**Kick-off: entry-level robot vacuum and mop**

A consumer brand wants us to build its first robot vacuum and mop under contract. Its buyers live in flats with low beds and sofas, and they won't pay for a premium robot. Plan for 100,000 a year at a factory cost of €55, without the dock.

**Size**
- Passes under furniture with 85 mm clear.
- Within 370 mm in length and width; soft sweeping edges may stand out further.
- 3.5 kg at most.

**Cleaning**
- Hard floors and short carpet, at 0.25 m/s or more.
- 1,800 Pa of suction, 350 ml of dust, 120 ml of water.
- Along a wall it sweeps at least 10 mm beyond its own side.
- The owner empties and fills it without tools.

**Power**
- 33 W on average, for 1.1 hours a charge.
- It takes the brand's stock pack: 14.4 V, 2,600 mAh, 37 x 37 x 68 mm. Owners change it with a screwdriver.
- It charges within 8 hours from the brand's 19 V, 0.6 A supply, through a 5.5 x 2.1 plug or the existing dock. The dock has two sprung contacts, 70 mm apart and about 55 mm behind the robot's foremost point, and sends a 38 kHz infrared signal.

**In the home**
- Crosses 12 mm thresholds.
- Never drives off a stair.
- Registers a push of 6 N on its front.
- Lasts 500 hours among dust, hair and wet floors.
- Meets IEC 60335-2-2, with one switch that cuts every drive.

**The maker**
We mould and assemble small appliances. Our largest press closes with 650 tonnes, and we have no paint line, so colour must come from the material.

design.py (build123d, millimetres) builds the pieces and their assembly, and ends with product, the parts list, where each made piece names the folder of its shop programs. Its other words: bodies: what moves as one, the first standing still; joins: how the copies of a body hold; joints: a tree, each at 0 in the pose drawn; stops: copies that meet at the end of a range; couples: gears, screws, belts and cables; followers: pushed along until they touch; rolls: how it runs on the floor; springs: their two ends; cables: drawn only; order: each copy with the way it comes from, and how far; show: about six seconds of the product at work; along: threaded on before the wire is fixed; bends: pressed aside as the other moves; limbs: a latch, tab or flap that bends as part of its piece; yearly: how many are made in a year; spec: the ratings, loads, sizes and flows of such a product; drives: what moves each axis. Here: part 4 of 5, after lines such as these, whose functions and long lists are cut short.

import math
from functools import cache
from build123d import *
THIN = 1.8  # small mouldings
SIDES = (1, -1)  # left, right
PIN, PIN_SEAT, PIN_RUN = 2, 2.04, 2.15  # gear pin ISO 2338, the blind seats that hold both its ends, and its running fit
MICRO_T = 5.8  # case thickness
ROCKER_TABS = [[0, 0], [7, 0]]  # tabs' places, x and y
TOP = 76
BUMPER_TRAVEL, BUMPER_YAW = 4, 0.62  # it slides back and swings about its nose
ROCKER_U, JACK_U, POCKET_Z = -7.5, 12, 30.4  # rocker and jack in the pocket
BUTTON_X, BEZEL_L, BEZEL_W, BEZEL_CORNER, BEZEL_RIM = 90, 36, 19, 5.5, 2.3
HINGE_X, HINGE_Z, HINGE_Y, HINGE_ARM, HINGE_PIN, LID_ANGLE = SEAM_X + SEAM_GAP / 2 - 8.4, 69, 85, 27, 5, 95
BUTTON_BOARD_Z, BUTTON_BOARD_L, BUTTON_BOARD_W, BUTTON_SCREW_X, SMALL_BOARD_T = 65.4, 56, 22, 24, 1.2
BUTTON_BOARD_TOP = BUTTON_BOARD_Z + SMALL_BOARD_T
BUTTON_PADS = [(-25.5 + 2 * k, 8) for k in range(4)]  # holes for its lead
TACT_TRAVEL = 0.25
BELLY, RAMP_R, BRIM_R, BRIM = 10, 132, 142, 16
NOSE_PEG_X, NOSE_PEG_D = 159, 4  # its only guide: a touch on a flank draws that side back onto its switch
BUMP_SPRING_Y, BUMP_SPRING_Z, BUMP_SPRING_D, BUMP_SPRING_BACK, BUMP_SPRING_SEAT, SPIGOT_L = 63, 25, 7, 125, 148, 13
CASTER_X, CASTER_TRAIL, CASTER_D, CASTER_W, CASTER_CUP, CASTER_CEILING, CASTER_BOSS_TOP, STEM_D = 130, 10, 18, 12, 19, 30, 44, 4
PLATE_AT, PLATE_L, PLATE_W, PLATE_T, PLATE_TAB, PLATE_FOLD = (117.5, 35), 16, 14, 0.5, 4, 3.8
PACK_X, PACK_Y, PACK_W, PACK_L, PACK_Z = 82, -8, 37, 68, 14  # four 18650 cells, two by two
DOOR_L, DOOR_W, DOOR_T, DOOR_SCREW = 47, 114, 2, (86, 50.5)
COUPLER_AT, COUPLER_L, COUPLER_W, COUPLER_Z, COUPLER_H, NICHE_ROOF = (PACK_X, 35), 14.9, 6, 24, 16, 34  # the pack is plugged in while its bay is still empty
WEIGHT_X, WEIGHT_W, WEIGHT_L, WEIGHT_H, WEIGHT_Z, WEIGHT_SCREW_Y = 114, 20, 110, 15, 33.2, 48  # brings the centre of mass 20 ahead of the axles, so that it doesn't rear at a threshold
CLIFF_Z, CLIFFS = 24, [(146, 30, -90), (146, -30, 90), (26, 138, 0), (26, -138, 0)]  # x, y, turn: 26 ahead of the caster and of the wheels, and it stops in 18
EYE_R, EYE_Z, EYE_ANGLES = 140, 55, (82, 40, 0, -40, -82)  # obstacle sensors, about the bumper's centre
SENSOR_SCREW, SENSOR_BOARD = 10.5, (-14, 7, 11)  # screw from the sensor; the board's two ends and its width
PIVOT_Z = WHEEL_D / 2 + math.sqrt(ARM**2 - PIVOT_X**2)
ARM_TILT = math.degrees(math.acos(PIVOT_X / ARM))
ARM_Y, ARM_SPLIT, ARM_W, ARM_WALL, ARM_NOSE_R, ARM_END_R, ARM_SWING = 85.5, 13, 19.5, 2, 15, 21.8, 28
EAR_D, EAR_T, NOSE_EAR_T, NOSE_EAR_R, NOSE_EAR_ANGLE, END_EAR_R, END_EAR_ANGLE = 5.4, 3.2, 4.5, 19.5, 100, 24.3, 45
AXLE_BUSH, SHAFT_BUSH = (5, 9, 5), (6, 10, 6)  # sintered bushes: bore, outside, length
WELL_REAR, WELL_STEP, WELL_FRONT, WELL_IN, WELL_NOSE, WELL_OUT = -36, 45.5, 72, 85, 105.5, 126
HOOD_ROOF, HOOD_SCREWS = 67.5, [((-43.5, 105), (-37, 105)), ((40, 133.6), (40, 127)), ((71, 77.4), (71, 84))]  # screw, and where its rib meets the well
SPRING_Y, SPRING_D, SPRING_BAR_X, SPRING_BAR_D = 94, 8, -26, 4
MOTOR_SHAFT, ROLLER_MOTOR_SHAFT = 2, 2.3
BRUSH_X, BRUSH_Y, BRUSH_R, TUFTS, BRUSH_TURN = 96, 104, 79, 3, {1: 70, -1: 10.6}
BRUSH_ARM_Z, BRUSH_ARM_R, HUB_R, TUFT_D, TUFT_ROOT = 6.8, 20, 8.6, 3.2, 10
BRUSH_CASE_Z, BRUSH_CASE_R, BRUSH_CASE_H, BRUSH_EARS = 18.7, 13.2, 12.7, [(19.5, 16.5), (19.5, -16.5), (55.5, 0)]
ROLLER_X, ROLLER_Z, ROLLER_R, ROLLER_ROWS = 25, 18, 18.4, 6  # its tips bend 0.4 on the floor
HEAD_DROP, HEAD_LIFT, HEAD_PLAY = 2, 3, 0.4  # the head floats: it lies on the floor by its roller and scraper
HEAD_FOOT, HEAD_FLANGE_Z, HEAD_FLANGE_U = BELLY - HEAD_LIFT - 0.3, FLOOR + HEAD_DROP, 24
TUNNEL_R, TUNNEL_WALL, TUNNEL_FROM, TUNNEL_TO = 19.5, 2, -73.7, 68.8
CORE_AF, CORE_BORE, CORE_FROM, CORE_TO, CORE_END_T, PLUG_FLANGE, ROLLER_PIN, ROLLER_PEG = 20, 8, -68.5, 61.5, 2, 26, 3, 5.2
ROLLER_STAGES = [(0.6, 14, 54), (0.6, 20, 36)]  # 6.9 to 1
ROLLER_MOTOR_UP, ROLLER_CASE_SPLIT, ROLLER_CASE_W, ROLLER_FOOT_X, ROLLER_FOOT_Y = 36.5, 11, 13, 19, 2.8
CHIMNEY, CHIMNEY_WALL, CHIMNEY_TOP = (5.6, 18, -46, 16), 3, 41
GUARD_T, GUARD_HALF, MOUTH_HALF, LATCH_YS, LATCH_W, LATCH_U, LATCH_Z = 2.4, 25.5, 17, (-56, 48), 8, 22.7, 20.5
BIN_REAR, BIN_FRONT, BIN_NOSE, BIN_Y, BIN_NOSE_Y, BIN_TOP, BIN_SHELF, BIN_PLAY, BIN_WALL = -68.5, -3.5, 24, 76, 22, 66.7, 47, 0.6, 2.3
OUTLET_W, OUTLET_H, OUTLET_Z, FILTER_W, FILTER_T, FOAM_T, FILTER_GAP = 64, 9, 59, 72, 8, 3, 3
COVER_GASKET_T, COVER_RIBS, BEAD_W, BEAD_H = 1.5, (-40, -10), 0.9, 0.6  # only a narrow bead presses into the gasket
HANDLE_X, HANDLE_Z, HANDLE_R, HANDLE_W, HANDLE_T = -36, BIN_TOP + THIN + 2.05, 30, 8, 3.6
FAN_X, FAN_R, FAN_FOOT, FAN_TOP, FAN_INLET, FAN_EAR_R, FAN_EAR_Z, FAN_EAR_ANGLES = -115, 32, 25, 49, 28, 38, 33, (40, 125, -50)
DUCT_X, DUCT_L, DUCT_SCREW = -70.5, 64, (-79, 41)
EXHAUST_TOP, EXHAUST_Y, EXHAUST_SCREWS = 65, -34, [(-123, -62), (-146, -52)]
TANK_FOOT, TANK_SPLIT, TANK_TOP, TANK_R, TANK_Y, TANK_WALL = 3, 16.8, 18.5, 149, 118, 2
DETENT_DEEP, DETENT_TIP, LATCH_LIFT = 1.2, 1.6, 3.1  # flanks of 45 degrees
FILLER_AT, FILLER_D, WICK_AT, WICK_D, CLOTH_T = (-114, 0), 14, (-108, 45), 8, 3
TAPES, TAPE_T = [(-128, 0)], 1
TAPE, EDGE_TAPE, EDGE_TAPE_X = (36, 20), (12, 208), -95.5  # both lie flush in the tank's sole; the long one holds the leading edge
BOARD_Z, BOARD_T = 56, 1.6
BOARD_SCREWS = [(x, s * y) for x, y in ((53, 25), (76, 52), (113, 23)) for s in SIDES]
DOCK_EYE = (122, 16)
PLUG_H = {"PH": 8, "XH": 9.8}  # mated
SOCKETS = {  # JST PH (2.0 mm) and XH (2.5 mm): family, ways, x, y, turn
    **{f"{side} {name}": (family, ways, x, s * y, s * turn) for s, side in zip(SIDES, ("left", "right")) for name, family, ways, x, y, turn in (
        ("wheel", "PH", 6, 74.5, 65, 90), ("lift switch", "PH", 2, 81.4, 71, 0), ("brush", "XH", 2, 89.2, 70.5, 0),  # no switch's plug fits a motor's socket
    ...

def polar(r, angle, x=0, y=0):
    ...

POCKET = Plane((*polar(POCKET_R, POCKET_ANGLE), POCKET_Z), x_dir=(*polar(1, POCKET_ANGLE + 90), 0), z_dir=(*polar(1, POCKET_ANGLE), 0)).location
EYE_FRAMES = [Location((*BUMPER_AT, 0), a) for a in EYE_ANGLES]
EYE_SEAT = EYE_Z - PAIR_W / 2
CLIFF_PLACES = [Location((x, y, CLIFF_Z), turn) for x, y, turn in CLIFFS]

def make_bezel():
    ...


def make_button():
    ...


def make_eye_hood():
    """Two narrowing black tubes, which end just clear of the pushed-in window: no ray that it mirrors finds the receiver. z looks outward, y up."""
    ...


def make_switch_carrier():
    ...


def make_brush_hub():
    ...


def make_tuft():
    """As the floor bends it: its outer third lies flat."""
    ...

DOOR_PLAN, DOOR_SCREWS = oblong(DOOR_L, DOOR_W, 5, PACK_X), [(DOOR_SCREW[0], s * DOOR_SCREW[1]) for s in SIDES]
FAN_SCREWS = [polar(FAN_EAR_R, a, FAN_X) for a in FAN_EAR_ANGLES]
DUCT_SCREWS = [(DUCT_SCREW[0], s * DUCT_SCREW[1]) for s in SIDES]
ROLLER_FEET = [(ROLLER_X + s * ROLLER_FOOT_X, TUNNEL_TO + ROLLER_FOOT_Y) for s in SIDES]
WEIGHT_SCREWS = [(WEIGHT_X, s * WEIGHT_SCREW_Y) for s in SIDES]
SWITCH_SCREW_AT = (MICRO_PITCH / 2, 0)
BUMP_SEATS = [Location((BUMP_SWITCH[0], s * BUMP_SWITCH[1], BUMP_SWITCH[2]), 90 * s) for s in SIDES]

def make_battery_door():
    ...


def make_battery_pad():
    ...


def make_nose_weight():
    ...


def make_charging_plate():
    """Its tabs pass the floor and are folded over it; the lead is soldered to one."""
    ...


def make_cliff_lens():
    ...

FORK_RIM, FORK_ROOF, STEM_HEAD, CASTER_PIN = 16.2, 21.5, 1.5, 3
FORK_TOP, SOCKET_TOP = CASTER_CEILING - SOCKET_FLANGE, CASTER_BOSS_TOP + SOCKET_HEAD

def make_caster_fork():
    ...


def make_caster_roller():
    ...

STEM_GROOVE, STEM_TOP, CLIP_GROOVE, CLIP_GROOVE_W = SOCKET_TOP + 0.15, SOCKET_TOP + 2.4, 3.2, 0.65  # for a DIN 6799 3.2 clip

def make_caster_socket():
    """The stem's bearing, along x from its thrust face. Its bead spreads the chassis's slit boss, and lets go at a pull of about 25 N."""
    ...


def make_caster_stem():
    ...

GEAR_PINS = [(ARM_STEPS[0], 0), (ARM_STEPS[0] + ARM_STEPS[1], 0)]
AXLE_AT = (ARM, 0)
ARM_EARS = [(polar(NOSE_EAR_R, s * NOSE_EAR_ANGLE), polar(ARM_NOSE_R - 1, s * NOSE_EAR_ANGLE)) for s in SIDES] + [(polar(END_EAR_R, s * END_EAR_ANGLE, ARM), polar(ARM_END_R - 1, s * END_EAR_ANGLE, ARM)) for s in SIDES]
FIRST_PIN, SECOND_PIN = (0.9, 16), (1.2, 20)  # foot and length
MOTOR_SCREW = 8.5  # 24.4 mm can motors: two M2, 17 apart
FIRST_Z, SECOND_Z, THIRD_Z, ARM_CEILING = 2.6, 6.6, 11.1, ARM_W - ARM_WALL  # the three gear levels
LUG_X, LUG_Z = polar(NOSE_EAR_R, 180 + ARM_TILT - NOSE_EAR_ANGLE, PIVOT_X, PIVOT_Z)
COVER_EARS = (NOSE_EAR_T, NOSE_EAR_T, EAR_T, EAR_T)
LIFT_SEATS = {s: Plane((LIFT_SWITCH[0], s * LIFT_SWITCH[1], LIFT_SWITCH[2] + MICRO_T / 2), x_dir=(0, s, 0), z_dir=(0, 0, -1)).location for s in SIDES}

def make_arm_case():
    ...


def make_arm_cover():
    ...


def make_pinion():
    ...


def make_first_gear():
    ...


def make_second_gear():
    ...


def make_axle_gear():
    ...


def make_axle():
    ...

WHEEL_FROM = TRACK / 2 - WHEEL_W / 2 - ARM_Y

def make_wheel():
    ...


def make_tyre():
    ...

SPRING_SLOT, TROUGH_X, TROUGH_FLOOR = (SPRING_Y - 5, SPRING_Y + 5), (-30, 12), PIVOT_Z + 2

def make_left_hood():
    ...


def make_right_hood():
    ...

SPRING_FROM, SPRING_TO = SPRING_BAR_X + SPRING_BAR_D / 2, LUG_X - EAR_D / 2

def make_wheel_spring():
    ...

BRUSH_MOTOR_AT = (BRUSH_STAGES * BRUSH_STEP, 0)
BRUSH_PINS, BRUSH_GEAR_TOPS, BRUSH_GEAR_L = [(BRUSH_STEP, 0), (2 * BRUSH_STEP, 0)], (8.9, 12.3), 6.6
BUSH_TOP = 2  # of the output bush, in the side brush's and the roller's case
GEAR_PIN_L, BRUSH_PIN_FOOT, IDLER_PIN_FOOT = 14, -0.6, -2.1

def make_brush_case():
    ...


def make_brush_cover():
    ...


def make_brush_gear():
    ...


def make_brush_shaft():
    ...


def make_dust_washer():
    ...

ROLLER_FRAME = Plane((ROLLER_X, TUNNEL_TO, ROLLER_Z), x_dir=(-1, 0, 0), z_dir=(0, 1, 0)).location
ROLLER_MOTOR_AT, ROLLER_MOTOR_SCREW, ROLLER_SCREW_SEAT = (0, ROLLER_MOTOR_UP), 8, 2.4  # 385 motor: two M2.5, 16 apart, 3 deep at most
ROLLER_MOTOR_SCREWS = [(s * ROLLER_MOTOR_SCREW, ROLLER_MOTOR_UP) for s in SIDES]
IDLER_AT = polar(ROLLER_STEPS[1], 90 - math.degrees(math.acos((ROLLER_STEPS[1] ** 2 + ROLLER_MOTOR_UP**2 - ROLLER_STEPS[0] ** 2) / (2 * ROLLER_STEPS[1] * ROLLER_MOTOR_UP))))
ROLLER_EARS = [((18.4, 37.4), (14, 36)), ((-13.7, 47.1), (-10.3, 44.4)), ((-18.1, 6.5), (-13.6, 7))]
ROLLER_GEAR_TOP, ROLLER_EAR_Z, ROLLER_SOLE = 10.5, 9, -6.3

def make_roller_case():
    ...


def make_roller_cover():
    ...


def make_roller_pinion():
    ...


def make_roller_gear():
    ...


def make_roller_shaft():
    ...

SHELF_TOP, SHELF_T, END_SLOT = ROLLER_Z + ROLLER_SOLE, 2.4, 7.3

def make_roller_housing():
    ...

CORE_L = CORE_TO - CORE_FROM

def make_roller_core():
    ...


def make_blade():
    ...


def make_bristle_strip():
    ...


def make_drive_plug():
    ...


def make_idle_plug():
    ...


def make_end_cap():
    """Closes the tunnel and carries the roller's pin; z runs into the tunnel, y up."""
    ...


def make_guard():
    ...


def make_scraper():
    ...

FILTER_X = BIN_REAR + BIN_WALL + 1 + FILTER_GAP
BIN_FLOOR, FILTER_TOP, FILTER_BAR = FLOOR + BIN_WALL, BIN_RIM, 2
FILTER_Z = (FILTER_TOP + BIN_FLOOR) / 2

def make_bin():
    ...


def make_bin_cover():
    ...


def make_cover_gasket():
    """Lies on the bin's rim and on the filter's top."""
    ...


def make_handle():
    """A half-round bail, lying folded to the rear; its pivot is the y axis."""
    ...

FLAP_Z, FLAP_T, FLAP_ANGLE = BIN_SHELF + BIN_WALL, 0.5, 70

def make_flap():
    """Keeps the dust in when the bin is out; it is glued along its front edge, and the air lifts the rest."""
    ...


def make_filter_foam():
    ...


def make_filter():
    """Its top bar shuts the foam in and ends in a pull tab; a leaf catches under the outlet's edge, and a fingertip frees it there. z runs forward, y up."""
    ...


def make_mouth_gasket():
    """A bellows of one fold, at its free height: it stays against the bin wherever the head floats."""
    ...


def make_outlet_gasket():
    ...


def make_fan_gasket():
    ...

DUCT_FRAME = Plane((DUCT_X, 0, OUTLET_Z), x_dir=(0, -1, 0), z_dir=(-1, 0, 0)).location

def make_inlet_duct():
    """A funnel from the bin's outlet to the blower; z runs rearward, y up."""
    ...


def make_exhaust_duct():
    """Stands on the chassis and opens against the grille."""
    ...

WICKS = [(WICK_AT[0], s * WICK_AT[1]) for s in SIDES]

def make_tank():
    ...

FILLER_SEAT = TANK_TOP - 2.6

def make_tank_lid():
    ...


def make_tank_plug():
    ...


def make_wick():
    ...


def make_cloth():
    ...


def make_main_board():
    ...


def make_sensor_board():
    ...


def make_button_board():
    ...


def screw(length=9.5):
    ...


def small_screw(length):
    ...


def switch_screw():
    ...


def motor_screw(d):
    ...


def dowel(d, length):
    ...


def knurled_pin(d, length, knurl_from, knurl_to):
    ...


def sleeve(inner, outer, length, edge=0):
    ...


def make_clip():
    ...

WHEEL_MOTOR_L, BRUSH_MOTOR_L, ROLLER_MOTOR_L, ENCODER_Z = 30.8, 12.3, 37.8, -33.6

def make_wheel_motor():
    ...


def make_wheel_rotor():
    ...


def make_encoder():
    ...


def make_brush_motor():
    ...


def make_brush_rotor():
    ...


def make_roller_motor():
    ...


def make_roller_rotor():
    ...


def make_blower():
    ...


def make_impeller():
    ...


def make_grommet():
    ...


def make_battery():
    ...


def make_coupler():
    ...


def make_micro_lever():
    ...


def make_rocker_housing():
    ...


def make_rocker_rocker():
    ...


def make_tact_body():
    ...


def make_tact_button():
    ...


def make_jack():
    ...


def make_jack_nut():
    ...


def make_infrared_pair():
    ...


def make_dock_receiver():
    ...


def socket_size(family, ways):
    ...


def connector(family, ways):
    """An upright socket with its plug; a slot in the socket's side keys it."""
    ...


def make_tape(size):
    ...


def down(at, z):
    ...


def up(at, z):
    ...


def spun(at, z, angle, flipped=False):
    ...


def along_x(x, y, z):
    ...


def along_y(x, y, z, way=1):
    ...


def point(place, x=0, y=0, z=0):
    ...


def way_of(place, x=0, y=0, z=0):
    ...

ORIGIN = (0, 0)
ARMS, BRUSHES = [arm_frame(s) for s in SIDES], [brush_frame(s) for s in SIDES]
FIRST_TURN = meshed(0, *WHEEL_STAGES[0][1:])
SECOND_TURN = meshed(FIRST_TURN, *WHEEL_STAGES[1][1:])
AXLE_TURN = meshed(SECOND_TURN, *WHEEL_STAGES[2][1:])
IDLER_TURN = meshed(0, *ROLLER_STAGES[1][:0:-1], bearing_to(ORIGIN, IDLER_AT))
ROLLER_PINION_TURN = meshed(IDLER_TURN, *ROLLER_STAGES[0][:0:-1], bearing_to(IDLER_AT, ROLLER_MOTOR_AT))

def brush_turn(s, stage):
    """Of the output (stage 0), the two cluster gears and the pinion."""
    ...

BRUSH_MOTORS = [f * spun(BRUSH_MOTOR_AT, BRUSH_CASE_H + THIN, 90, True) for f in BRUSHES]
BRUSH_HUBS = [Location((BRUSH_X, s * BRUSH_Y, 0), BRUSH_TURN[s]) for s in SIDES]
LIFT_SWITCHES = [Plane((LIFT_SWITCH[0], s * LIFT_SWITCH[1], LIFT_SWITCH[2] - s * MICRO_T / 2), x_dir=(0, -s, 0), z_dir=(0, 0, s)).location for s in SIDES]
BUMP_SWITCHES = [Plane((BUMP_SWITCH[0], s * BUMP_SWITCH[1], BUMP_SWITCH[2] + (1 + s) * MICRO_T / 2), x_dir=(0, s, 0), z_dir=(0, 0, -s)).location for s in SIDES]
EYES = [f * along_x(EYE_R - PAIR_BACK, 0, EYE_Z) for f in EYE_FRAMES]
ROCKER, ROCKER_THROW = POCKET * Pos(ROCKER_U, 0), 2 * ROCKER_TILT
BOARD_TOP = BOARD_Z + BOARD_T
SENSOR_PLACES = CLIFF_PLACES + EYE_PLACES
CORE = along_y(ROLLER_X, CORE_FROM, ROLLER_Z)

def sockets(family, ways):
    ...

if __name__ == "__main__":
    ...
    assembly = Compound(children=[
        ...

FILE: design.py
        *[p * down(SWITCH_SCREW_AT, MICRO_T) * switch_screw() for p in (*BUMP_SEATS, *LIFT_SEATS.values())],  # Switch screw
        *[p * make_micro_lever() for p in BUMP_SWITCHES + LIFT_SWITCHES],  # Switch lever
        Pos(BUTTON_X, 0) * make_bezel(),  # Bezel-1
        Pos(BUTTON_X, 0) * make_button(),  # Button-1
        Pos(BUTTON_X, 0, BUTTON_BOARD_Z) * make_button_board(),  # Button board-1
        Pos(BUTTON_X, 0, BUTTON_BOARD_TOP) * make_tact_body(),  # Tactile switch-1
        Pos(BUTTON_X, 0, BUTTON_BOARD_TOP) * make_tact_button(),  # Tactile plunger-1
        *[up((BUTTON_X + s * BUTTON_SCREW_X, 0), BUTTON_BOARD_Z) * small_screw(6.5) for s in SIDES],  # Button screw
        POCKET * make_switch_carrier(),  # Switch carrier-1
        ROCKER * make_rocker_housing(),  # Rocker switch-1
        ROCKER * make_rocker_rocker(),  # Rocker-1
        POCKET * Pos(JACK_U, 0) * make_jack(),  # Jack-1
        POCKET * Pos(JACK_U, 0, -6) * make_jack_nut(),  # Jack nut-1
        Pos() * make_left_hood(),  # Left hood-1
        Pos() * make_right_hood(),  # Right hood-1
        *[down((x, s * y), PIVOT_Z + EAR_T) * screw() for s in SIDES for (x, y), _ in HOOD_SCREWS],  # Hood screw
        *[along_x(SPRING_FROM, s * SPRING_Y, LUG_Z) * make_wheel_spring() for s in SIDES],  # Wheel spring
        *[f * make_arm_case() for f in ARMS],  # Arm case
        *[f * make_arm_cover() for f in ARMS],  # Arm cover
        *[f * down(p, ARM_SPLIT + t) * small_screw(9.5) for f in ARMS for (p, _), t in zip(ARM_EARS, COVER_EARS)],  # Arm screw
        *[f * Rot(0, 0, 90) * make_wheel_motor() for f in ARMS],  # Wheel motor
        *[f * make_wheel_rotor() for f in ARMS],  # Wheel rotor
        *[f * spun(ORIGIN, ENCODER_Z, 90 + 90 * s) * make_encoder() for f, s in zip(ARMS, SIDES)],  # Encoder
        *[f * down(ORIGIN, ENCODER_Z - 3.7) * sleeve(MOTOR_SHAFT - 0.06, 12, 3) for f in ARMS],  # Encoder magnet
        *[f * down((0, s * MOTOR_SCREW), ARM_WALL) * motor_screw(2) for f in ARMS for s in SIDES],  # Motor screw
        *[f * down(ORIGIN, FIRST_Z - 0.3) * make_pinion() for f in ARMS],  # Pinion
        *[f * down(GEAR_PINS[0], FIRST_PIN[0]) * dowel(PIN, FIRST_PIN[1]) for f in ARMS],  # First pin
        *[f * down(GEAR_PINS[1], SECOND_PIN[0]) * dowel(PIN, SECOND_PIN[1]) for f in ARMS],  # Second pin
        *[f * spun(GEAR_PINS[0], FIRST_Z, FIRST_TURN) * make_first_gear() for f in ARMS],  # First gear
        *[f * spun(GEAR_PINS[1], SECOND_Z, SECOND_TURN) * make_second_gear() for f in ARMS],  # Second gear
        *[f * spun(AXLE_AT, THIRD_Z, AXLE_TURN) * make_axle_gear() for f in ARMS],  # Axle gear
        *[f * down(AXLE_AT, z) * sleeve(*AXLE_BUSH, 0.3) for f in ARMS for z in (THIRD_Z - 2.3 - AXLE_BUSH[2], ARM_CEILING)],  # Axle bush
        *[f * down(AXLE_AT, 0) * make_axle() for f in ARMS],  # Axle
        *[f * spun(AXLE_AT, WHEEL_FROM, s * ARM_TILT) * make_wheel() for f, s in zip(ARMS, SIDES)],  # Wheel
        *[f * spun(AXLE_AT, WHEEL_FROM, s * ARM_TILT) * make_tyre() for f, s in zip(ARMS, SIDES)],  # Tyre
        Pos(CASTER_X, 0) * make_caster_fork(),  # Caster fork-1
        Pos(CASTER_X, 0) * make_caster_stem(),  # Caster stem-1
        Pos(CASTER_X, 0, FORK_TOP) * Rot(0, -90, 0) * make_caster_socket(),  # Caster socket-1
        Pos(CASTER_X, 0, STEM_GROOVE + 0.02) * make_clip(),  # Caster clip-1
        along_y(CASTER_X - CASTER_TRAIL, 0, CASTER_D / 2) * make_caster_roller(),  # Caster roller-1
        along_y(CASTER_X - CASTER_TRAIL, -9, CASTER_D / 2) * knurled_pin(CASTER_PIN, 18, 15.4, 17.6),  # Caster axle-1
        *[f * make_brush_case() for f in BRUSHES],  # Brush case
        *[f * make_brush_cover() for f in BRUSHES],  # Brush cover
        *[f * down(p, BRUSH_CASE_H + THIN) * small_screw(9.5) for f in BRUSHES for p in BRUSH_EARS],  # Brush case screw
        *[m * make_brush_motor() for m in BRUSH_MOTORS],  # Brush motor
        *[m * make_brush_rotor() for m in BRUSH_MOTORS],  # Brush rotor
        *[m * down((s * MOTOR_SCREW, 0), THIN) * motor_screw(2) for m in BRUSH_MOTORS for s in SIDES],  # Motor screw
        *[f * spun(BRUSH_MOTOR_AT, BRUSH_CASE_H - 0.1, brush_turn(s, 3), True) * make_pinion() for f, s in zip(BRUSHES, SIDES)],  # Pinion
        *[f * down(p, BRUSH_PIN_FOOT) * dowel(PIN, GEAR_PIN_L) for f in BRUSHES for p in BRUSH_PINS],  # Gear pin
        *[f * spun(BRUSH_PINS[k], BRUSH_GEAR_TOPS[k], brush_turn(s, k + 1), True) * make_brush_gear() for f, s in zip(BRUSHES, SIDES) for k in (0, 1)],  # Brush gear
        *[f * spun(ORIGIN, 0, brush_turn(s, 0)) * make_brush_shaft() for f, s in zip(BRUSHES, SIDES)],  # Brush shaft
        *[f * down(ORIGIN, BUSH_TOP - SHAFT_BUSH[2]) * sleeve(*SHAFT_BUSH, 0.3) for f in BRUSHES + [ROLLER_FRAME]],  # Shaft bush
        *[f * down(ORIGIN, -5.7) * make_dust_washer() for f in BRUSHES],  # Dust washer
        *[h * make_brush_hub() for h in BRUSH_HUBS],  # Brush hub
        *[h * Rot(0, 0, k * 360 / TUFTS) * make_tuft() for h in BRUSH_HUBS for k in range(TUFTS)],  # Tuft
        *[h * up(ORIGIN, BRUSH_ARM_Z - 1) * small_screw(9.5) for h in BRUSH_HUBS],  # Brush screw
        Pos() * make_roller_housing(),  # Roller housing-1
        *[up(p, SHELF_TOP - SHELF_T) * small_screw(9.5) for p in ROLLER_FEET],  # Head screw
        ROLLER_FRAME * make_roller_case(),  # Roller case-1
        ROLLER_FRAME * make_roller_cover(),  # Roller cover-1
        *[ROLLER_FRAME * down(p, ROLLER_CASE_SPLIT) * small_screw(9.5) for p, _ in ROLLER_EARS],  # Roller case screw
        ROLLER_FRAME * down(ROLLER_MOTOR_AT, 0) * make_roller_motor(),  # Roller motor-1
        ROLLER_FRAME * down(ROLLER_MOTOR_AT, 0) * make_roller_rotor(),  # Roller rotor-1
        *[ROLLER_FRAME * down(p, ROLLER_SCREW_SEAT) * motor_screw(2.5) for p in ROLLER_MOTOR_SCREWS],  # Roller motor screw
        ROLLER_FRAME * spun(ROLLER_MOTOR_AT, ROLLER_GEAR_TOP, ROLLER_PINION_TURN, True) * make_roller_pinion(),  # Roller pinion-1
        ROLLER_FRAME * down(IDLER_AT, IDLER_PIN_FOOT) * dowel(PIN, GEAR_PIN_L),  # Gear pin
        ROLLER_FRAME * spun(IDLER_AT, ROLLER_GEAR_TOP, IDLER_TURN, True) * make_roller_gear(),  # Roller gear-1
        ROLLER_FRAME * make_roller_shaft(),  # Roller shaft-1
        CORE * make_roller_core(),  # Roller core-1
        *[CORE * Rot(0, 0, k * 360 / ROLLER_ROWS) * make_blade() for k in range(0, ROLLER_ROWS, 2)],  # Blade
        *[CORE * Rot(0, 0, k * 360 / ROLLER_ROWS) * make_bristle_strip() for k in range(1, ROLLER_ROWS, 2)],  # Bristle strip
        CORE * down(ORIGIN, CORE_L) * make_drive_plug(),  # Drive plug-1
        CORE * up(ORIGIN, 0) * make_idle_plug(),  # Idle plug-1
        CORE * up(ORIGIN, 7.2) * knurled_pin(ROLLER_PIN, 14, 0.5, 7),  # Roller pin-1
        along_y(ROLLER_X, TUNNEL_FROM, ROLLER_Z) * make_end_cap(),  # End cap-1
        Pos() * make_guard(),  # Guard-1
        along_y(ROLLER_X - MOUTH_HALF - 0.4, CORE_TO, HEAD_FOOT - GUARD_T, -1) * make_scraper(),  # Scraper-1
        Pos((CHIMNEY[0] + CHIMNEY[1]) / 2, (CHIMNEY[2] + CHIMNEY[3]) / 2, CHIMNEY_TOP) * make_mouth_gasket(),  # Mouth gasket-1
        Pos() * make_bin(),  # Bin-1
        Pos() * make_bin_cover(),  # Bin cover-1
        Pos(HANDLE_X, 0, HANDLE_Z) * make_handle(),  # Handle-1
        *[along_y(HANDLE_X, s * (HANDLE_R - 4.5), HANDLE_Z, s) * knurled_pin(PIN, 8, 4.9, 7.7) for s in SIDES],  # Handle pin
        Pos(0, 0, BIN_TOP - COVER_GASKET_T) * make_cover_gasket(),  # Cover gasket-1
        Pos() * make_flap(),  # Flap-1
        along_x(FILTER_X, 0, FILTER_Z) * make_filter(),  # Filter-1
        along_x(FILTER_X + FILTER_T, 0, FILTER_Z - FILTER_BAR / 2) * make_filter_foam(),  # Filter foam-1
        along_x(DUCT_X, 0, OUTLET_Z) * make_outlet_gasket(),  # Outlet gasket-1
        DUCT_FRAME * make_inlet_duct(),  # Inlet duct-1
        Pos() * make_exhaust_duct(),  # Exhaust duct-1
        *[down(p, z) * screw() for places, z in ((DUCT_SCREWS, OUTLET_Z + 1), (EXHAUST_SCREWS, EXHAUST_TOP)) for p in places],  # Duct screw
        Pos(FAN_X, 0) * make_blower(),  # Blower-1
        Pos(FAN_X, 0) * make_impeller(),  # Impeller-1
        Pos(FAN_X, 0, FAN_TOP) * make_fan_gasket(),  # Fan gasket-1
        *[down(p, FAN_EAR_Z) * make_grommet() for p in FAN_SCREWS],  # Grommet
        *[down(p, FAN_EAR_Z + 3.3) * sleeve(3.2, 7, 0.5) for p in FAN_SCREWS],  # Blower washer
        *[down(p, FAN_EAR_Z + 3.8) * small_screw(9.5) for p in FAN_SCREWS],  # Blower screw
        Pos(PACK_X, PACK_Y, PACK_Z) * make_battery(),  # Battery-1
        down(COUPLER_AT, COUPLER_Z) * make_coupler(),  # Battery connector-1
        Pos(PACK_X, PACK_Y, BELLY + DOOR_T) * make_battery_pad(),  # Battery pad-1
        Pos() * make_battery_door(),  # Battery door-1
        *[up(p, BELLY + 2.8) * screw() for p in DOOR_SCREWS],  # Door screw
        *[Pos(PLATE_AT[0], s * PLATE_AT[1], BELLY - PLATE_T) * make_charging_plate() for s in SIDES],  # Charging plate
        Pos() * make_nose_weight(),  # Nose weight-1
        *[down(p, WEIGHT_Z + WEIGHT_H) * screw(22) for p in WEIGHT_SCREWS],  # Weight screw
        Pos(0, 0, BOARD_Z) * make_main_board(),  # Main board-1
        *[down(p, BOARD_TOP) * screw() for p in BOARD_SCREWS],  # Board screw
        *[Pos(DOCK_EYE[0], s * DOCK_EYE[1], BOARD_Z) * make_dock_receiver() for s in SIDES],  # Dock receiver
        *sockets("PH", 2),  # Plug PH2
        *sockets("PH", 3),  # Plug PH3
        *sockets("PH", 4),  # Plug PH4
        *sockets("PH", 5),  # Plug PH5
        *sockets("PH", 6),  # Plug PH6
        *sockets("XH", 2),  # Plug XH2
        *sockets("XH", 4),  # Plug XH4
        *sockets("XH", 5),  # Plug XH5
        *[p * make_cliff_lens() for p in CLIFF_PLACES],  # Cliff lens
        *[p * make_sensor_board() for p in SENSOR_PLACES],  # Sensor board
        *[p * up(ORIGIN, 0) * make_infrared_pair() for p in CLIFF_PLACES],  # Infrared pair
        *[p * make_infrared_pair() for p in EYES],  # Infrared pair
        *[p * make_eye_hood() for p in EYES],  # Eye hood
        *[p * down(ORIGIN, SMALL_BOARD_T) * connector("PH", 3) for p in SENSOR_PLACES],  # Sensor plug
        *[p * down((-SENSOR_SCREW, 0), SMALL_BOARD_T) * small_screw(6.5) for p in SENSOR_PLACES],  # Sensor screw
        Pos() * make_tank(),  # Tank-1
        Pos() * make_tank_lid(),  # Tank lid-1
        down(FILLER_AT, FILLER_SEAT) * make_tank_plug(),  # Tank plug-1
        *[down(p, CLOTH_T) * make_wick() for p in WICKS],  # Wick
        *[down(p, 0) * make_tape(TAPE) for p in TAPES],  # Hook tape
        Pos(EDGE_TAPE_X, 0) * make_tape(EDGE_TAPE),  # Edge tape-1
        Pos() * make_cloth(),  # Cloth-1
    ])


# ================================================================ the product
def copies(name, first, last=None):
    return [f"{name}-{k}" for k in range(first, (last or first) + 1)]


def made(name, material, finish, **more):
    return {name: {"folder": name.lower().replace(" ", "_"), "material": material, "finish": finish, **more}}


def bought(names, what, **more):
    return {name: {"bought": what, **more} for name in names.split(", ")}


def motor(name, rotor, what, grams, thread, pitch, screw_at):
    threads = [{"male": False, "d": thread, "pitch": pitch, "from": [s * screw_at, 0, 0], "to": [s * screw_at, 0, -3]} for s in SIDES]
    return bought(name, what, material="steel", finish="zinc steel", grams=grams, threads=threads) | bought(rotor, what, material="steel", finish="steel")


def hinge(name, on, at, axis, **more):
    return {"name": name, "type": "hinge", "on": on, "moves": name, "at": list(at), "axis": list(axis), **more}


def slide(name, at, axis, travel, **more):
    return {"name": name, "type": "slide", "on": "frame", "moves": name, "at": list(at), "axis": list(axis), "range": [0, travel], **more}


def gearing(follows, drive, stage, pinion_copy, wheel_copy):
    return {"follows": follows, "drive": drive, "ratio": -stage[2] / stage[1], "between": [pinion_copy, wheel_copy]}


def put(names, way=(0, 0, 1), travel=30, **more):
    return {"put": [names] if isinstance(names, str) else names, "from": list(way), "travel": travel, **more}


def group(name, first, *steps):
    return {"group": name, "steps": [{"put": [first] if isinstance(first, str) else first}, *steps]}


def microswitch(n):
    return [f"{name}-{n}" for name in ("Microswitch", "Switch terminals", "Switch lever")]


def core(d, colour, corners, end):
    """A wire along straight runs with rounded corners; its last run is fast to the body `end`."""
    runs = [b - a for a, b in zip(corners, corners[1:])]
    spots = [(corners[0], runs[0])]
    for k, (come, go) in enumerate(zip(runs, runs[1:])):
        cut = min(come.length * (0.9 if k == 0 else 0.47), go.length * (0.9 if k == len(runs) - 2 else 0.47), 9)
        spots += [(corners[k + 1] - come.normalized() * cut, come), (corners[k + 1] + go.normalized() * cut, go)]
    spots += [(corners[-1], runs[-1])]
    return {"d": d, "finish": f"{colour} rubber",
            "through": [[end if k >= len(spots) - 2 else "frame", [round(v, 2) for v in p], [round(v, 3) for v in way.normalized()]] for k, (p, way) in enumerate(spots)]}


def lead(d, colours, *corners, tips=(), end="frame"):
    """A bundle of wires, one for each colour; with `tips` they part at the last corner for their own terminals."""
    colours, corners = colours.split(), [Vector(*c) for c in corners]
    ways = [(b - a).normalized() for a, b in zip(corners, corners[1:])]
    r, wires = d / 2 / math.sin(math.pi / len(colours)) + 0.02 if len(colours) > 1 else 0, []
    for k, colour in enumerate(colours):
        aside, path = ways[0].cross(Vector(0, 0, r)).rotate(Axis((0, 0, 0), ways[0]), k * 360 / len(colours)), []
        for corner, come, go in zip(corners, ways[:1] + ways, ways + ways[-1:]):
            mitre = (come + go) * (aside.dot(go) / (1 + come.dot(go)))
            path.append(corner + aside - come * (aside.dot(go) / (1 + come.dot(go))))
            aside -= mitre
        wires.append(core(d, colour, path + [Vector(*tips[k])] if tips else path, end))
    return wires


def from_plug(name, heading, run):
    """The first two corners of a lead that leaves a plug of the main board."""
    family, ways, x, y, _ = SOCKETS[name]
    edge, z = socket_size(family, ways)[1] / 2 - 0.3, BOARD_TOP + PLUG_H[family] - 0.9
    return (*polar(edge, heading, x, y), z), (*polar(edge + run, heading, x, y), z)


X, Y, Z, BELOW = (1, 0, 0), (0, 1, 0), (0, 0, 1), (0, 0, -1)
WHITE, BLACK, DARK = "#e9e9e9 plastic", "#1d1d1f plastic", "#333336 plastic"
SIDE_NAMES = [(1, 1, "left"), (2, -1, "right")]
PLUG_COPIES = [f"Plug {family}{ways}-{k + 1}" for family, ways in sorted({v[:2] for v in SOCKETS.values()}) for k in range(sum(v[:2] == (family, ways) for v in SOCKETS.values()))]
STRIPS = copies("Blade", 1, 3) + copies("Bristle strip", 1, 3)
TAPE_COPIES, EYE_HOODS = ["Hook tape-1", "Edge tape-1"], copies("Eye hood", 1, len(EYES))

pieces = {}

for entry in [
    made("Chassis", "PC-ABS", BLACK), made("Deck", "PC-ABS", "#85878a plastic"), made("Rear shell", "ABS", WHITE), made("Rear panel", "ABS", WHITE), made("Lid", "ABS", WHITE),
    made("Bumper", "ABS", WHITE), made("Window", "PC", DARK), made("Bumper band", "ABS", "#2b2b2d plastic"), made("Bezel", "ABS", "chrome"), made("Button", "PC", "#c1d47a plastic"),
    made("Switch carrier", "ABS", BLACK), made("Left hood", "PC-ABS", BLACK), made("Right hood", "PC-ABS", BLACK), made("Arm case", "PC-ABS", DARK), made("Arm cover", "PC-ABS", DARK),
    made("Pinion", "brass C360", "brass"), made("Roller pinion", "brass C360", "brass"), made("First gear", "acetal (POM)", "white plastic"), made("Second gear", "PA6", "#e6dfc8 plastic"),
    made("Axle gear", "acetal (POM)", "white plastic"), made("Axle", "cold-heading steel C10C", "nickel"), made("Wheel", "ABS", "#55575a plastic"), made("Tyre", "TPU", "black rubber"),
    made("Wheel spring", "stainless steel 304", "stainless steel"), made("Bumper spring", "stainless steel 304", "stainless steel"),
    made("Caster fork", "acetal (POM)", BLACK), made("Caster roller", "PA6", "white plastic"), made("Caster stem", "cold-heading steel C10C", "nickel"), made("Caster socket", "acetal (POM)", "white plastic"),
    made("Nose weight", "mild steel S235", "zinc steel"), made("Eye hood", "rubber EPDM", "black rubber"),
    made("Brush case", "PC-ABS", DARK), made("Brush cover", "PC-ABS", DARK), made("Brush gear", "PA6", "#e6dfc8 plastic"), made("Brush shaft", "acetal (POM)", "white plastic"),
    made("Dust washer", "felt", "grey felt"), made("Brush hub", "TPU", DARK), made("Roller housing", "ABS", DARK), made("Roller case", "PC-ABS", DARK), made("Roller cover", "PC-ABS", DARK),
    made("Roller gear", "PA6", "#e6dfc8 plastic"), made("Roller shaft", "acetal (POM)", "white plastic"), made("Roller core", "PP", "#6b6e72 plastic"), made("Blade", "TPE", "#d8742a rubber"),
    made("Drive plug", "acetal (POM)", DARK), made("Idle plug", "acetal (POM)", DARK), made("End cap", "acetal (POM)", "#6b6e72 plastic"), made("Guard", "ABS", "#55575a plastic"),
    made("Scraper", "rubber EPDM", "black rubber"), made("Bin", "ABS", "clear"), made("Bin cover", "ABS", "clear"), made("Handle", "ABS", "#55575a plastic"),
    made("Flap", "rubber EPDM", "black rubber"), made("Filter foam", "foam", "#44484c foam"), made("Mouth gasket", "rubber EPDM", "black rubber"), made("Outlet gasket", "foam", "black foam"),
    made("Cover gasket", "foam", "black foam"), made("Fan gasket", "foam", "black foam"), made("Battery pad", "foam", "black foam"), made("Inlet duct", "ABS", BLACK), made("Exhaust duct", "ABS", "#9a9c9f plastic"), made("Battery door", "ABS", BLACK),
    made("Charging plate", "brass C260", "nickel", set=True), made("Cliff lens", "PC", "clear"), made("Tank", "ABS", "#4a6075 plastic"), made("Tank lid", "ABS", "#4a6075 plastic"),
    made("Tank plug", "silicone", "grey rubber"), made("Wick", "felt", "white felt"), made("Cloth", "fabric", "#8fa9c4 fabric"),
    made("Main board", "FR4", "green"), made("Sensor board", "FR4", "green"), made("Button board", "FR4", "green"),
    motor("Wheel motor", "Wheel rotor", "brushed DC motor 370 with knurled shaft and Hall encoder, 12 V 3 W, 6000 rpm, stall torque 0.02 N m", 56, 2, 0.4, MOTOR_SCREW),
    bought("Encoder", "two-channel Hall encoder board for 370 motors, 3.3 V", material="FR4", finish="green", grams=3),
    bought("Encoder magnet", "rubber-bonded ferrite encoder disc 12 x 3 for a 2 mm shaft, 14 poles", material="ferrite", finish="dark grey", grams=1.5),
    motor("Brush motor", "Brush rotor", "flat brushed DC motor 300 with knurled shaft, 12 V 1 W, 6500 rpm, stall torque 0.005 N m", 22, 2, 0.4, MOTOR_SCREW),
    motor("Roller motor", "Roller rotor", "brushed DC motor 385 with knurled shaft, 12 V, 9500 rpm, stall torque 0.05 N m", 75, 2.5, 0.45, ROLLER_MOTOR_SCREW),
    bought("Blower", "brushless suction motor with centrifugal fan and driver, 14.4 V 20 W, 2000 Pa", material="PBT", finish=BLACK, grams=105),
    bought("Impeller", "brushless suction motor with centrifugal fan and driver, 14.4 V 20 W, 2000 Pa", material="PBT", finish="#8d9094 plastic", grams=25),
    bought("Battery", "lithium-ion battery pack 4S1P 18650, 14.4 V 2600 mAh, with protection board and thermistor", material="steel", finish="#2c62c4 plastic", grams=205),
    bought("Microswitch", "subminiature microswitch with 22 mm lever, 13 x 6, 3 A, PCB", material="pbt", finish="black plastic", grams=0.45),
    bought("Switch terminals", "subminiature microswitch with 22 mm lever, 13 x 6, 3 A, PCB", material="brass", finish="silver-plated", grams=0.066),
    bought("Switch lever", "subminiature microswitch with 22 mm lever, 13 x 6, 3 A, PCB", material="stainless steel 301", finish="stainless steel", grams=0.1),
    bought("Rocker switch", "rectangular rocker switch 21 x 15, cut-out 19.2 x 13, 1-pole, 6 A", material="pa66", finish="black plastic", grams=2.8),
    bought("Rocker", "rectangular rocker switch 21 x 15, cut-out 19.2 x 13, 1-pole, 6 A", material="pa66", finish="#a8201c plastic", grams=0.9),
    bought("Tactile switch", "tactile switch 6 x 6 x 4.3, surface mount, 3.5 N", material="pa6", finish="black plastic", grams=0.25),
    bought("Tactile plunger", "tactile switch 6 x 6 x 4.3, surface mount, 3.5 N", material="pom", finish="grey plastic", grams=0.025),
    bought("Jack", "JACK 5.5x2.1", finish="black plastic"), bought("Jack nut", "ISO4035 M8x1"), bought("Magnet", "MAGNET 6x2"), bought("Caster clip", "DIN6799 3.2"), bought("Blower washer", "ISO7089 M3"),
    bought("Infrared pair", "reflective infrared sensor, 940 nm emitter and phototransistor in a holder", material="PC", finish="black plastic", grams=0.4),
    bought("Dock receiver", "infrared receiver module 38 kHz, 3.3 V", material="epoxy", finish="black plastic", grams=0.4),
    *(bought(f"Plug {family}{ways}", f"JST {family} header and keyed plug, {ways}-way", material="pa66", finish="#f1ecdc plastic", grams=0.15 * ways) for family, ways in sorted({v[:2] for v in SOCKETS.values()})),
    bought("Battery connector", "wire-to-wire connector 2.5 mm, 5-way, keyed, with panel lock", material="pa66", finish="#f1ecdc plastic", grams=1.2),
    bought("Sensor plug", "JST PH surface-mount header and keyed plug, 3-way", material="pa66", finish="#f1ecdc plastic", grams=0.45),
    bought("Axle bush", "sintered bronze bush 5 x 9 x 5", material="sintered bronze", finish="bronze", grams=1.4), bought("Shaft bush", "sintered bronze bush 6 x 10 x 6", material="sintered bronze", finish="bronze", grams=2),
    bought("Tuft", "nylon bristle bundle 3.2 x 69", material="nylon", finish="#9c9c9c plastic", grams=0.4, flexible=True),
    bought("Bristle strip", "nylon strip brush with T foot, 13 high", material="nylon", finish="#26262a plastic", grams=3),
    bought("Filter", "pleated E11 filter cartridge 72 x 50 x 8, in a PP frame with latch and pull tab", material="PP", finish="white paper", grams=11),
    bought("Grommet", "rubber grommet for a 7 mm hole, 7 x 5, 2 mm panel", material="rubber", finish="black rubber", grams=0.4),
    bought("Hook tape", "self-adhesive hook-and-loop fastener 20 x 36", material="nylon", finish="black fabric", grams=0.4),
    bought("Edge tape", "self-adhesive hook-and-loop fastener 12 x 208", material="nylon", finish="black fabric", grams=1.4),
    bought("Body screw, Panel screw, Hood screw, Duct screw, Door screw, Board screw", "TAPPING 2.9x9.5"), bought("Weight screw", "TAPPING 2.9x22"),
    bought("Arm screw, Brush case screw, Brush screw, Head screw, Roller case screw, Blower screw", "TAPPING 2.2x9.5"), bought("Button screw, Sensor screw", "TAPPING 2.2x6.5"),
    bought("Switch screw", "TAPPING 1.7x10"), bought("Motor screw", "ISO7045 M2x4"), bought("Roller motor screw", "ISO7045 M2.5x5"),  # the motor screws carry a locking patch
    bought("First pin", "ISO2338 2x16"), bought("Second pin", "ISO2338 2x20"), bought("Gear pin", "ISO2338 2x14"),
    *(bought(name, f"knurled pin {size}, stainless steel, straight knurl at one end", material="stainless steel 304", finish="stainless steel", grams=grams)
      for name, size, grams in (("Handle pin", "2 x 8", 0.2), ("Caster axle", "3 x 18", 1), ("Roller pin", "3 x 14", 0.8))),
]:
    pieces |= entry

bodies = {
    "frame": ["Chassis-1"], "lid": ["Lid-1", "Magnet-2"], "bumper": ["Bumper-1", "Window-1", "Bumper band-1", *copies("Body screw", 14, 17)],
    "button": ["Button-1", "Tactile plunger-1"], "rocker": ["Rocker-1"], "fan": ["Impeller-1"],
    "caster": ["Caster fork-1", "Caster stem-1", "Caster clip-1", "Caster axle-1"], "caster roller": ["Caster roller-1"],
    "head": [f"{name}-1" for name in ("Roller housing", "Mouth gasket", "Roller case", "Roller cover", "Roller motor", "End cap", "Guard", "Scraper")]
    + ["Gear pin-5", "Shaft bush-3", *copies("Head screw", 1, 2), *copies("Roller case screw", 1, 3), *copies("Roller motor screw", 1, 2)],
    "roller": ["Roller shaft-1", "Roller core-1", "Drive plug-1", "Idle plug-1", "Roller pin-1", *STRIPS], "roller gear": ["Roller gear-1"], "roller rotor": ["Roller rotor-1", "Roller pinion-1"],
    "bin": ["Bin-1", "Bin cover-1", "Cover gasket-1", "Flap-1", "Filter-1", "Filter foam-1", *copies("Handle pin", 1, 2)], "handle": ["Handle-1"],
    "tank": ["Tank-1", "Tank lid-1", "Tank plug-1", "Cloth-1", *copies("Wick", 1, 2), *TAPE_COPIES],
}
joints = [
    hinge("lid", "frame", (HINGE_X, 0, HINGE_Z), (0, -1, 0), range=[0, LID_ANGLE], holds_by="hand"),  # two magnets hold it shut, and its weight holds it open
    {"name": "bumper", "type": "turn-slide", "on": "frame", "moves": "bumper", "at": [NOSE_PEG_X, 0, BUMP_SPRING_Z], "axis": [-1, 0, 0], "about": list(Z),
     "range": {"slide": [0, BUMPER_TRAVEL], "turn": [-BUMPER_YAW, BUMPER_YAW]}, "after": {"bumper.slide": BUMPER_TRAVEL / 2}},
    slide("button", (BUTTON_X, 0, TOP), BELOW, TACT_TRAVEL, holds_by=["Tactile switch-1", "Tactile plunger-1"]),
    hinge("rocker", "frame", point(ROCKER, z=1), way_of(ROCKER, y=1), range=[0, ROCKER_THROW], holds_by=["Rocker switch-1", "Rocker-1"]),
    hinge("fan", "frame", (FAN_X, 0, FAN_TOP), Z),
    hinge("caster", "frame", (CASTER_X, 0, CASTER_CEILING), Z), hinge("caster roller", "caster", (CASTER_X - CASTER_TRAIL, 0, CASTER_D / 2), Y),
    slide("head", (ROLLER_X, 0, ROLLER_Z), Z, HEAD_LIFT, range=[-HEAD_DROP, HEAD_LIFT], holds_by="load", lifted=True),
    hinge("roller", "head", point(ROLLER_FRAME), Y), hinge("roller gear", "head", point(ROLLER_FRAME, *IDLER_AT), Y), hinge("roller rotor", "head", point(ROLLER_FRAME, *ROLLER_MOTOR_AT), Y),
    slide("bin", (HANDLE_X, 0, BIN_TOP), Z, 70, comes_out=True, holds_by=["Bin-1", "Outlet gasket-1"], after={"lid": LID_ANGLE}),
    hinge("handle", "bin", (HANDLE_X, 0, HANDLE_Z), Y, range=[0, 180], after={"lid": LID_ANGLE}),
    slide("tank", (FILLER_AT[0], 0, TANK_SPLIT), (-1, 0, 0), 110, comes_out=True, holds_by=["Chassis-1", "Tank lid-1"],
          after={"left tank latch": LATCH_LIFT, "right tank latch": LATCH_LIFT}),  # the pull itself lifts the latches
]
joins = [
    ["Window-1", "Bumper-1", "glue"], ["Magnet-1", "Deck-1", "glue"], ["Magnet-2", "Lid-1", "glue"], ["Rocker switch-1", "Switch carrier-1", "snap"], ["Tactile switch-1", "Button board-1", "solder"],
    ["Caster stem-1", "Caster fork-1", "press"], ["Caster axle-1", "Caster fork-1", "press"], ["Caster clip-1", "Caster stem-1", "snap"], ["Caster socket-1", "Chassis-1", "snap"],
    ["Shaft bush-3", "Roller case-1", "press"], ["Roller pinion-1", "Roller rotor-1", "press"],
    ["Drive plug-1", "Roller core-1", "press"], ["Idle plug-1", "Roller core-1", "press"], ["Roller pin-1", "Idle plug-1", "press"],
    ["Guard-1", "Roller housing-1", "snap"], ["Filter-1", "Bin-1", "snap"], ["Scraper-1", "Guard-1", "glue"], ["Bin cover-1", "Bin-1", "snap"], ["Cover gasket-1", "Bin cover-1", "glue"], ["Flap-1", "Bin-1", "glue"],
    ["Mouth gasket-1", "Roller housing-1", "glue"], ["Outlet gasket-1", "Inlet duct-1", "glue"], ["Battery pad-1", "Battery door-1", "glue"], ["Battery connector-1", "Chassis-1", "snap"],
    ["Tank lid-1", "Tank-1", "weld"], ["Tank plug-1", "Tank lid-1", "press"],
    *([c, other, how] for c in TAPE_COPIES for other, how in (("Tank-1", "glue"), ("Cloth-1", "sew"))),  # the hooks grip the cloth's pile, and it peels off
    *([c, "Main board-1", "solder"] for c in PLUG_COPIES + copies("Dock receiver", 1, 2)),
    *([c, f"Infrared pair-{len(CLIFFS) + k}", "press"] for k, c in enumerate(EYE_HOODS, 1)),
    *([f"{name}-{k}", f"Sensor board-{k}", "solder"] for name in ("Infrared pair", "Sensor plug") for k in range(1, len(SENSOR_PLACES) + 1)),
]
couples = [gearing("roller gear", "roller", ROLLER_STAGES[1], "Roller gear-1", "Roller shaft-1"), gearing("roller rotor", "roller gear", ROLLER_STAGES[0], "Roller pinion-1", "Roller gear-1")]
drives = [{"joint": "roller", "by": ["Roller motor-1", "Roller rotor-1"], "rated": 0.04, "peak": 0.13, "speed": 7000},
          {"joint": "fan", "by": ["Blower-1", "Impeller-1"], "rated": 0.01, "peak": 0.012, "speed": 90000}]
stops = [{"joint": "lid", "at": 0, "between": ["Lid-1", "Deck-1"]}, {"joint": "lid", "at": LID_ANGLE, "between": ["Lid-1", "Deck-1"]},
         {"joint": "bin", "at": 0, "between": ["Bin-1", "Chassis-1"]}, *({"joint": "handle", "at": at, "between": ["Handle-1", "Bin cover-1"]} for at in (0, 180)),
         *({"joint": "bumper.slide", "at": at, "between": ["Bumper band-1", "Chassis-1"]} for at in (0, BUMPER_TRAVEL)),
         {"joint": "head", "at": -HEAD_DROP, "between": ["Roller housing-1", "Chassis-1"]}, {"joint": "head", "at": HEAD_LIFT, "between": ["Roller housing-1", "Deck-1"]}]
limbs = [{"name": "flap", "of": "Flap-1", "box": [[CHIMNEY[0] - 3, CHIMNEY[2] - 3, FLAP_Z - 1], [CHIMNEY[1], CHIMNEY[3] + 3, FLAP_Z + 2]],
          "at": [CHIMNEY[1], 0, FLAP_Z + FLAP_T], "axis": list(Y), "range": [0, FLAP_ANGLE]}]
bends = [["Mouth gasket-1", "Bin-1"]]
followers, springs, arm_steps, brush_steps = [], [], [], []

# Supply: the 14.4 V pack (16.8 V full, 4 A fuse) reaches the main board by the connector in its bay and the battery lead, and joins the charger's output there.
#   From that point the feed runs out to the rocker and back as VBAT, so the rocker cuts every drive on either source; both leads take two 3 A contacts a pole.
#   VBAT 14.4 V, 2.6 A: wheel motors by two DRV8871 bridges (wheel leads, with the encoders; limited to 1 A); roller (2 A) and side brushes (0.2 A) by
#     low-side MOSFETs, pulsed to 12 V, each with a shunt by which the controller finds a jam (roller and brush leads); the blower (1.4 A), which has its
#     own driver (blower lead, with speed command and tacho).
#   3.3 V, 0.6 A, from a step-down converter that VBAT or the dock feeds, each through a diode, so the dock can't reach the drives: controller, Wi-Fi module, gyroscope, encoders, two dock receivers, two bump and
#     two lift switches (switch leads), the button with its lamps (button lead), and two switched rails that pulse the nine infrared emitters (eye and cliff
#     leads). The controller takes the difference of a lit and a dark reading, so a dazzled or unplugged cliff sensor reads as a drop.
#   19 V, 0.6 A from the jack or the charging plates (jack and plate leads, 1 A fuse) feeds a CN3704 charger, which needs no controller: it wakes a flat pack
#     with 70 mA, charges at 0.47 A to 16.8 V, and stops by the pack's thermistor. There are no brakes.
LANE_Y = -WELL_IN + 3.8  # in the right hood's trough
LANES = [[(TROUGH_X[1] + 8, LANE_Y, z), (TROUGH_X[0] - 14, LANE_Y, z)] for z in (TROUGH_FLOOR + 2 + 3.2 * k for k in range(3))]
SENSOR_CORES, BATTERY_CORES = "red black yellow", "red red black black white"
LOOP_Z = 68.2  # the button's lead is the only one that ends on the deck before it is closed; its loop lets the deck be held 120 above the board
EYE_PLUG_Z = EYE_SEAT - SMALL_BOARD_T - PLUG_H["PH"] + 0.9
cables = [
    *lead(1.1, BATTERY_CORES, *from_plug("battery", 180, 6.5), (41.4, 13.6, 51), (48, COUPLER_AT[1], 49), (*COUPLER_AT, 49), (*COUPLER_AT, COUPLER_Z + COUPLER_H)),
    *lead(1.1, BATTERY_CORES, (68, PACK_Y + PACK_L / 2, 28), (68, 40, 28), (68, 40, 16), (96, 40, 16), (96, 30, 16), (PACK_X, 30, 15), (*COUPLER_AT, 18), (*COUPLER_AT, COUPLER_Z)),  # 85 long, folded beside the plug
    *lead(1.2, "red black", *from_plug("roller", 180, 6), (41, 22, 62), (36, 4, 58), (30, 12, 54), (ROLLER_X + 5, 27, 54.5), end="head",
          tips=[point(ROLLER_FRAME, s * 9.2, ROLLER_MOTOR_UP, -ROLLER_MOTOR_L - 4) for s in SIDES]),
    *lead(1.1, "red red orange orange", *from_plug("rocker", -90, 10), (42, -60, 59), (33, LANE_Y, 49), *LANES[0], point(ROCKER, 3.5, 0, -42), point(ROCKER, 3.5, 0, -31),
          tips=[point(ROCKER, x, y, z) for x, y in ROCKER_TABS for z in (-19.5, -18.2)]),
    *lead(1.1, "red black", *from_plug("jack", 180, 13), (33, LANE_Y, 54), *LANES[1], (-56, -96, 46), point(POCKET, JACK_U, 0, -27), point(POCKET, JACK_U, 0, -13)),
    *lead(1.1, "red black blue yellow", *from_plug("blower", 180, 9), (37, LANE_Y, 60), *LANES[2], (-80, LANE_Y, 52), (-86, -58, 38), (-104, -41, 31), (*polar(FAN_R - 6, -75, FAN_X), 27.5)),
    *lead(0.9, "black green white red", *from_plug("button", 0, 6), (58.4, 18, LOOP_Z), (95, 18, LOOP_Z), (95, 31, LOOP_Z), (67.5, 31, 66), (67.5, 8, 60), tips=[(BUTTON_X + x, y, BUTTON_BOARD_Z) for x, y in BUTTON_PADS]),
    *lead(0.9, SENSOR_CORES, *from_plug("front eye", 0, 9), (135, 10, 39), (145, 18, 39), point(EYE_FRAMES[2], EYE_R, 11, EYE_PLUG_Z), point(EYE_FRAMES[2], EYE_R, 3.7, EYE_PLUG_Z)),
]
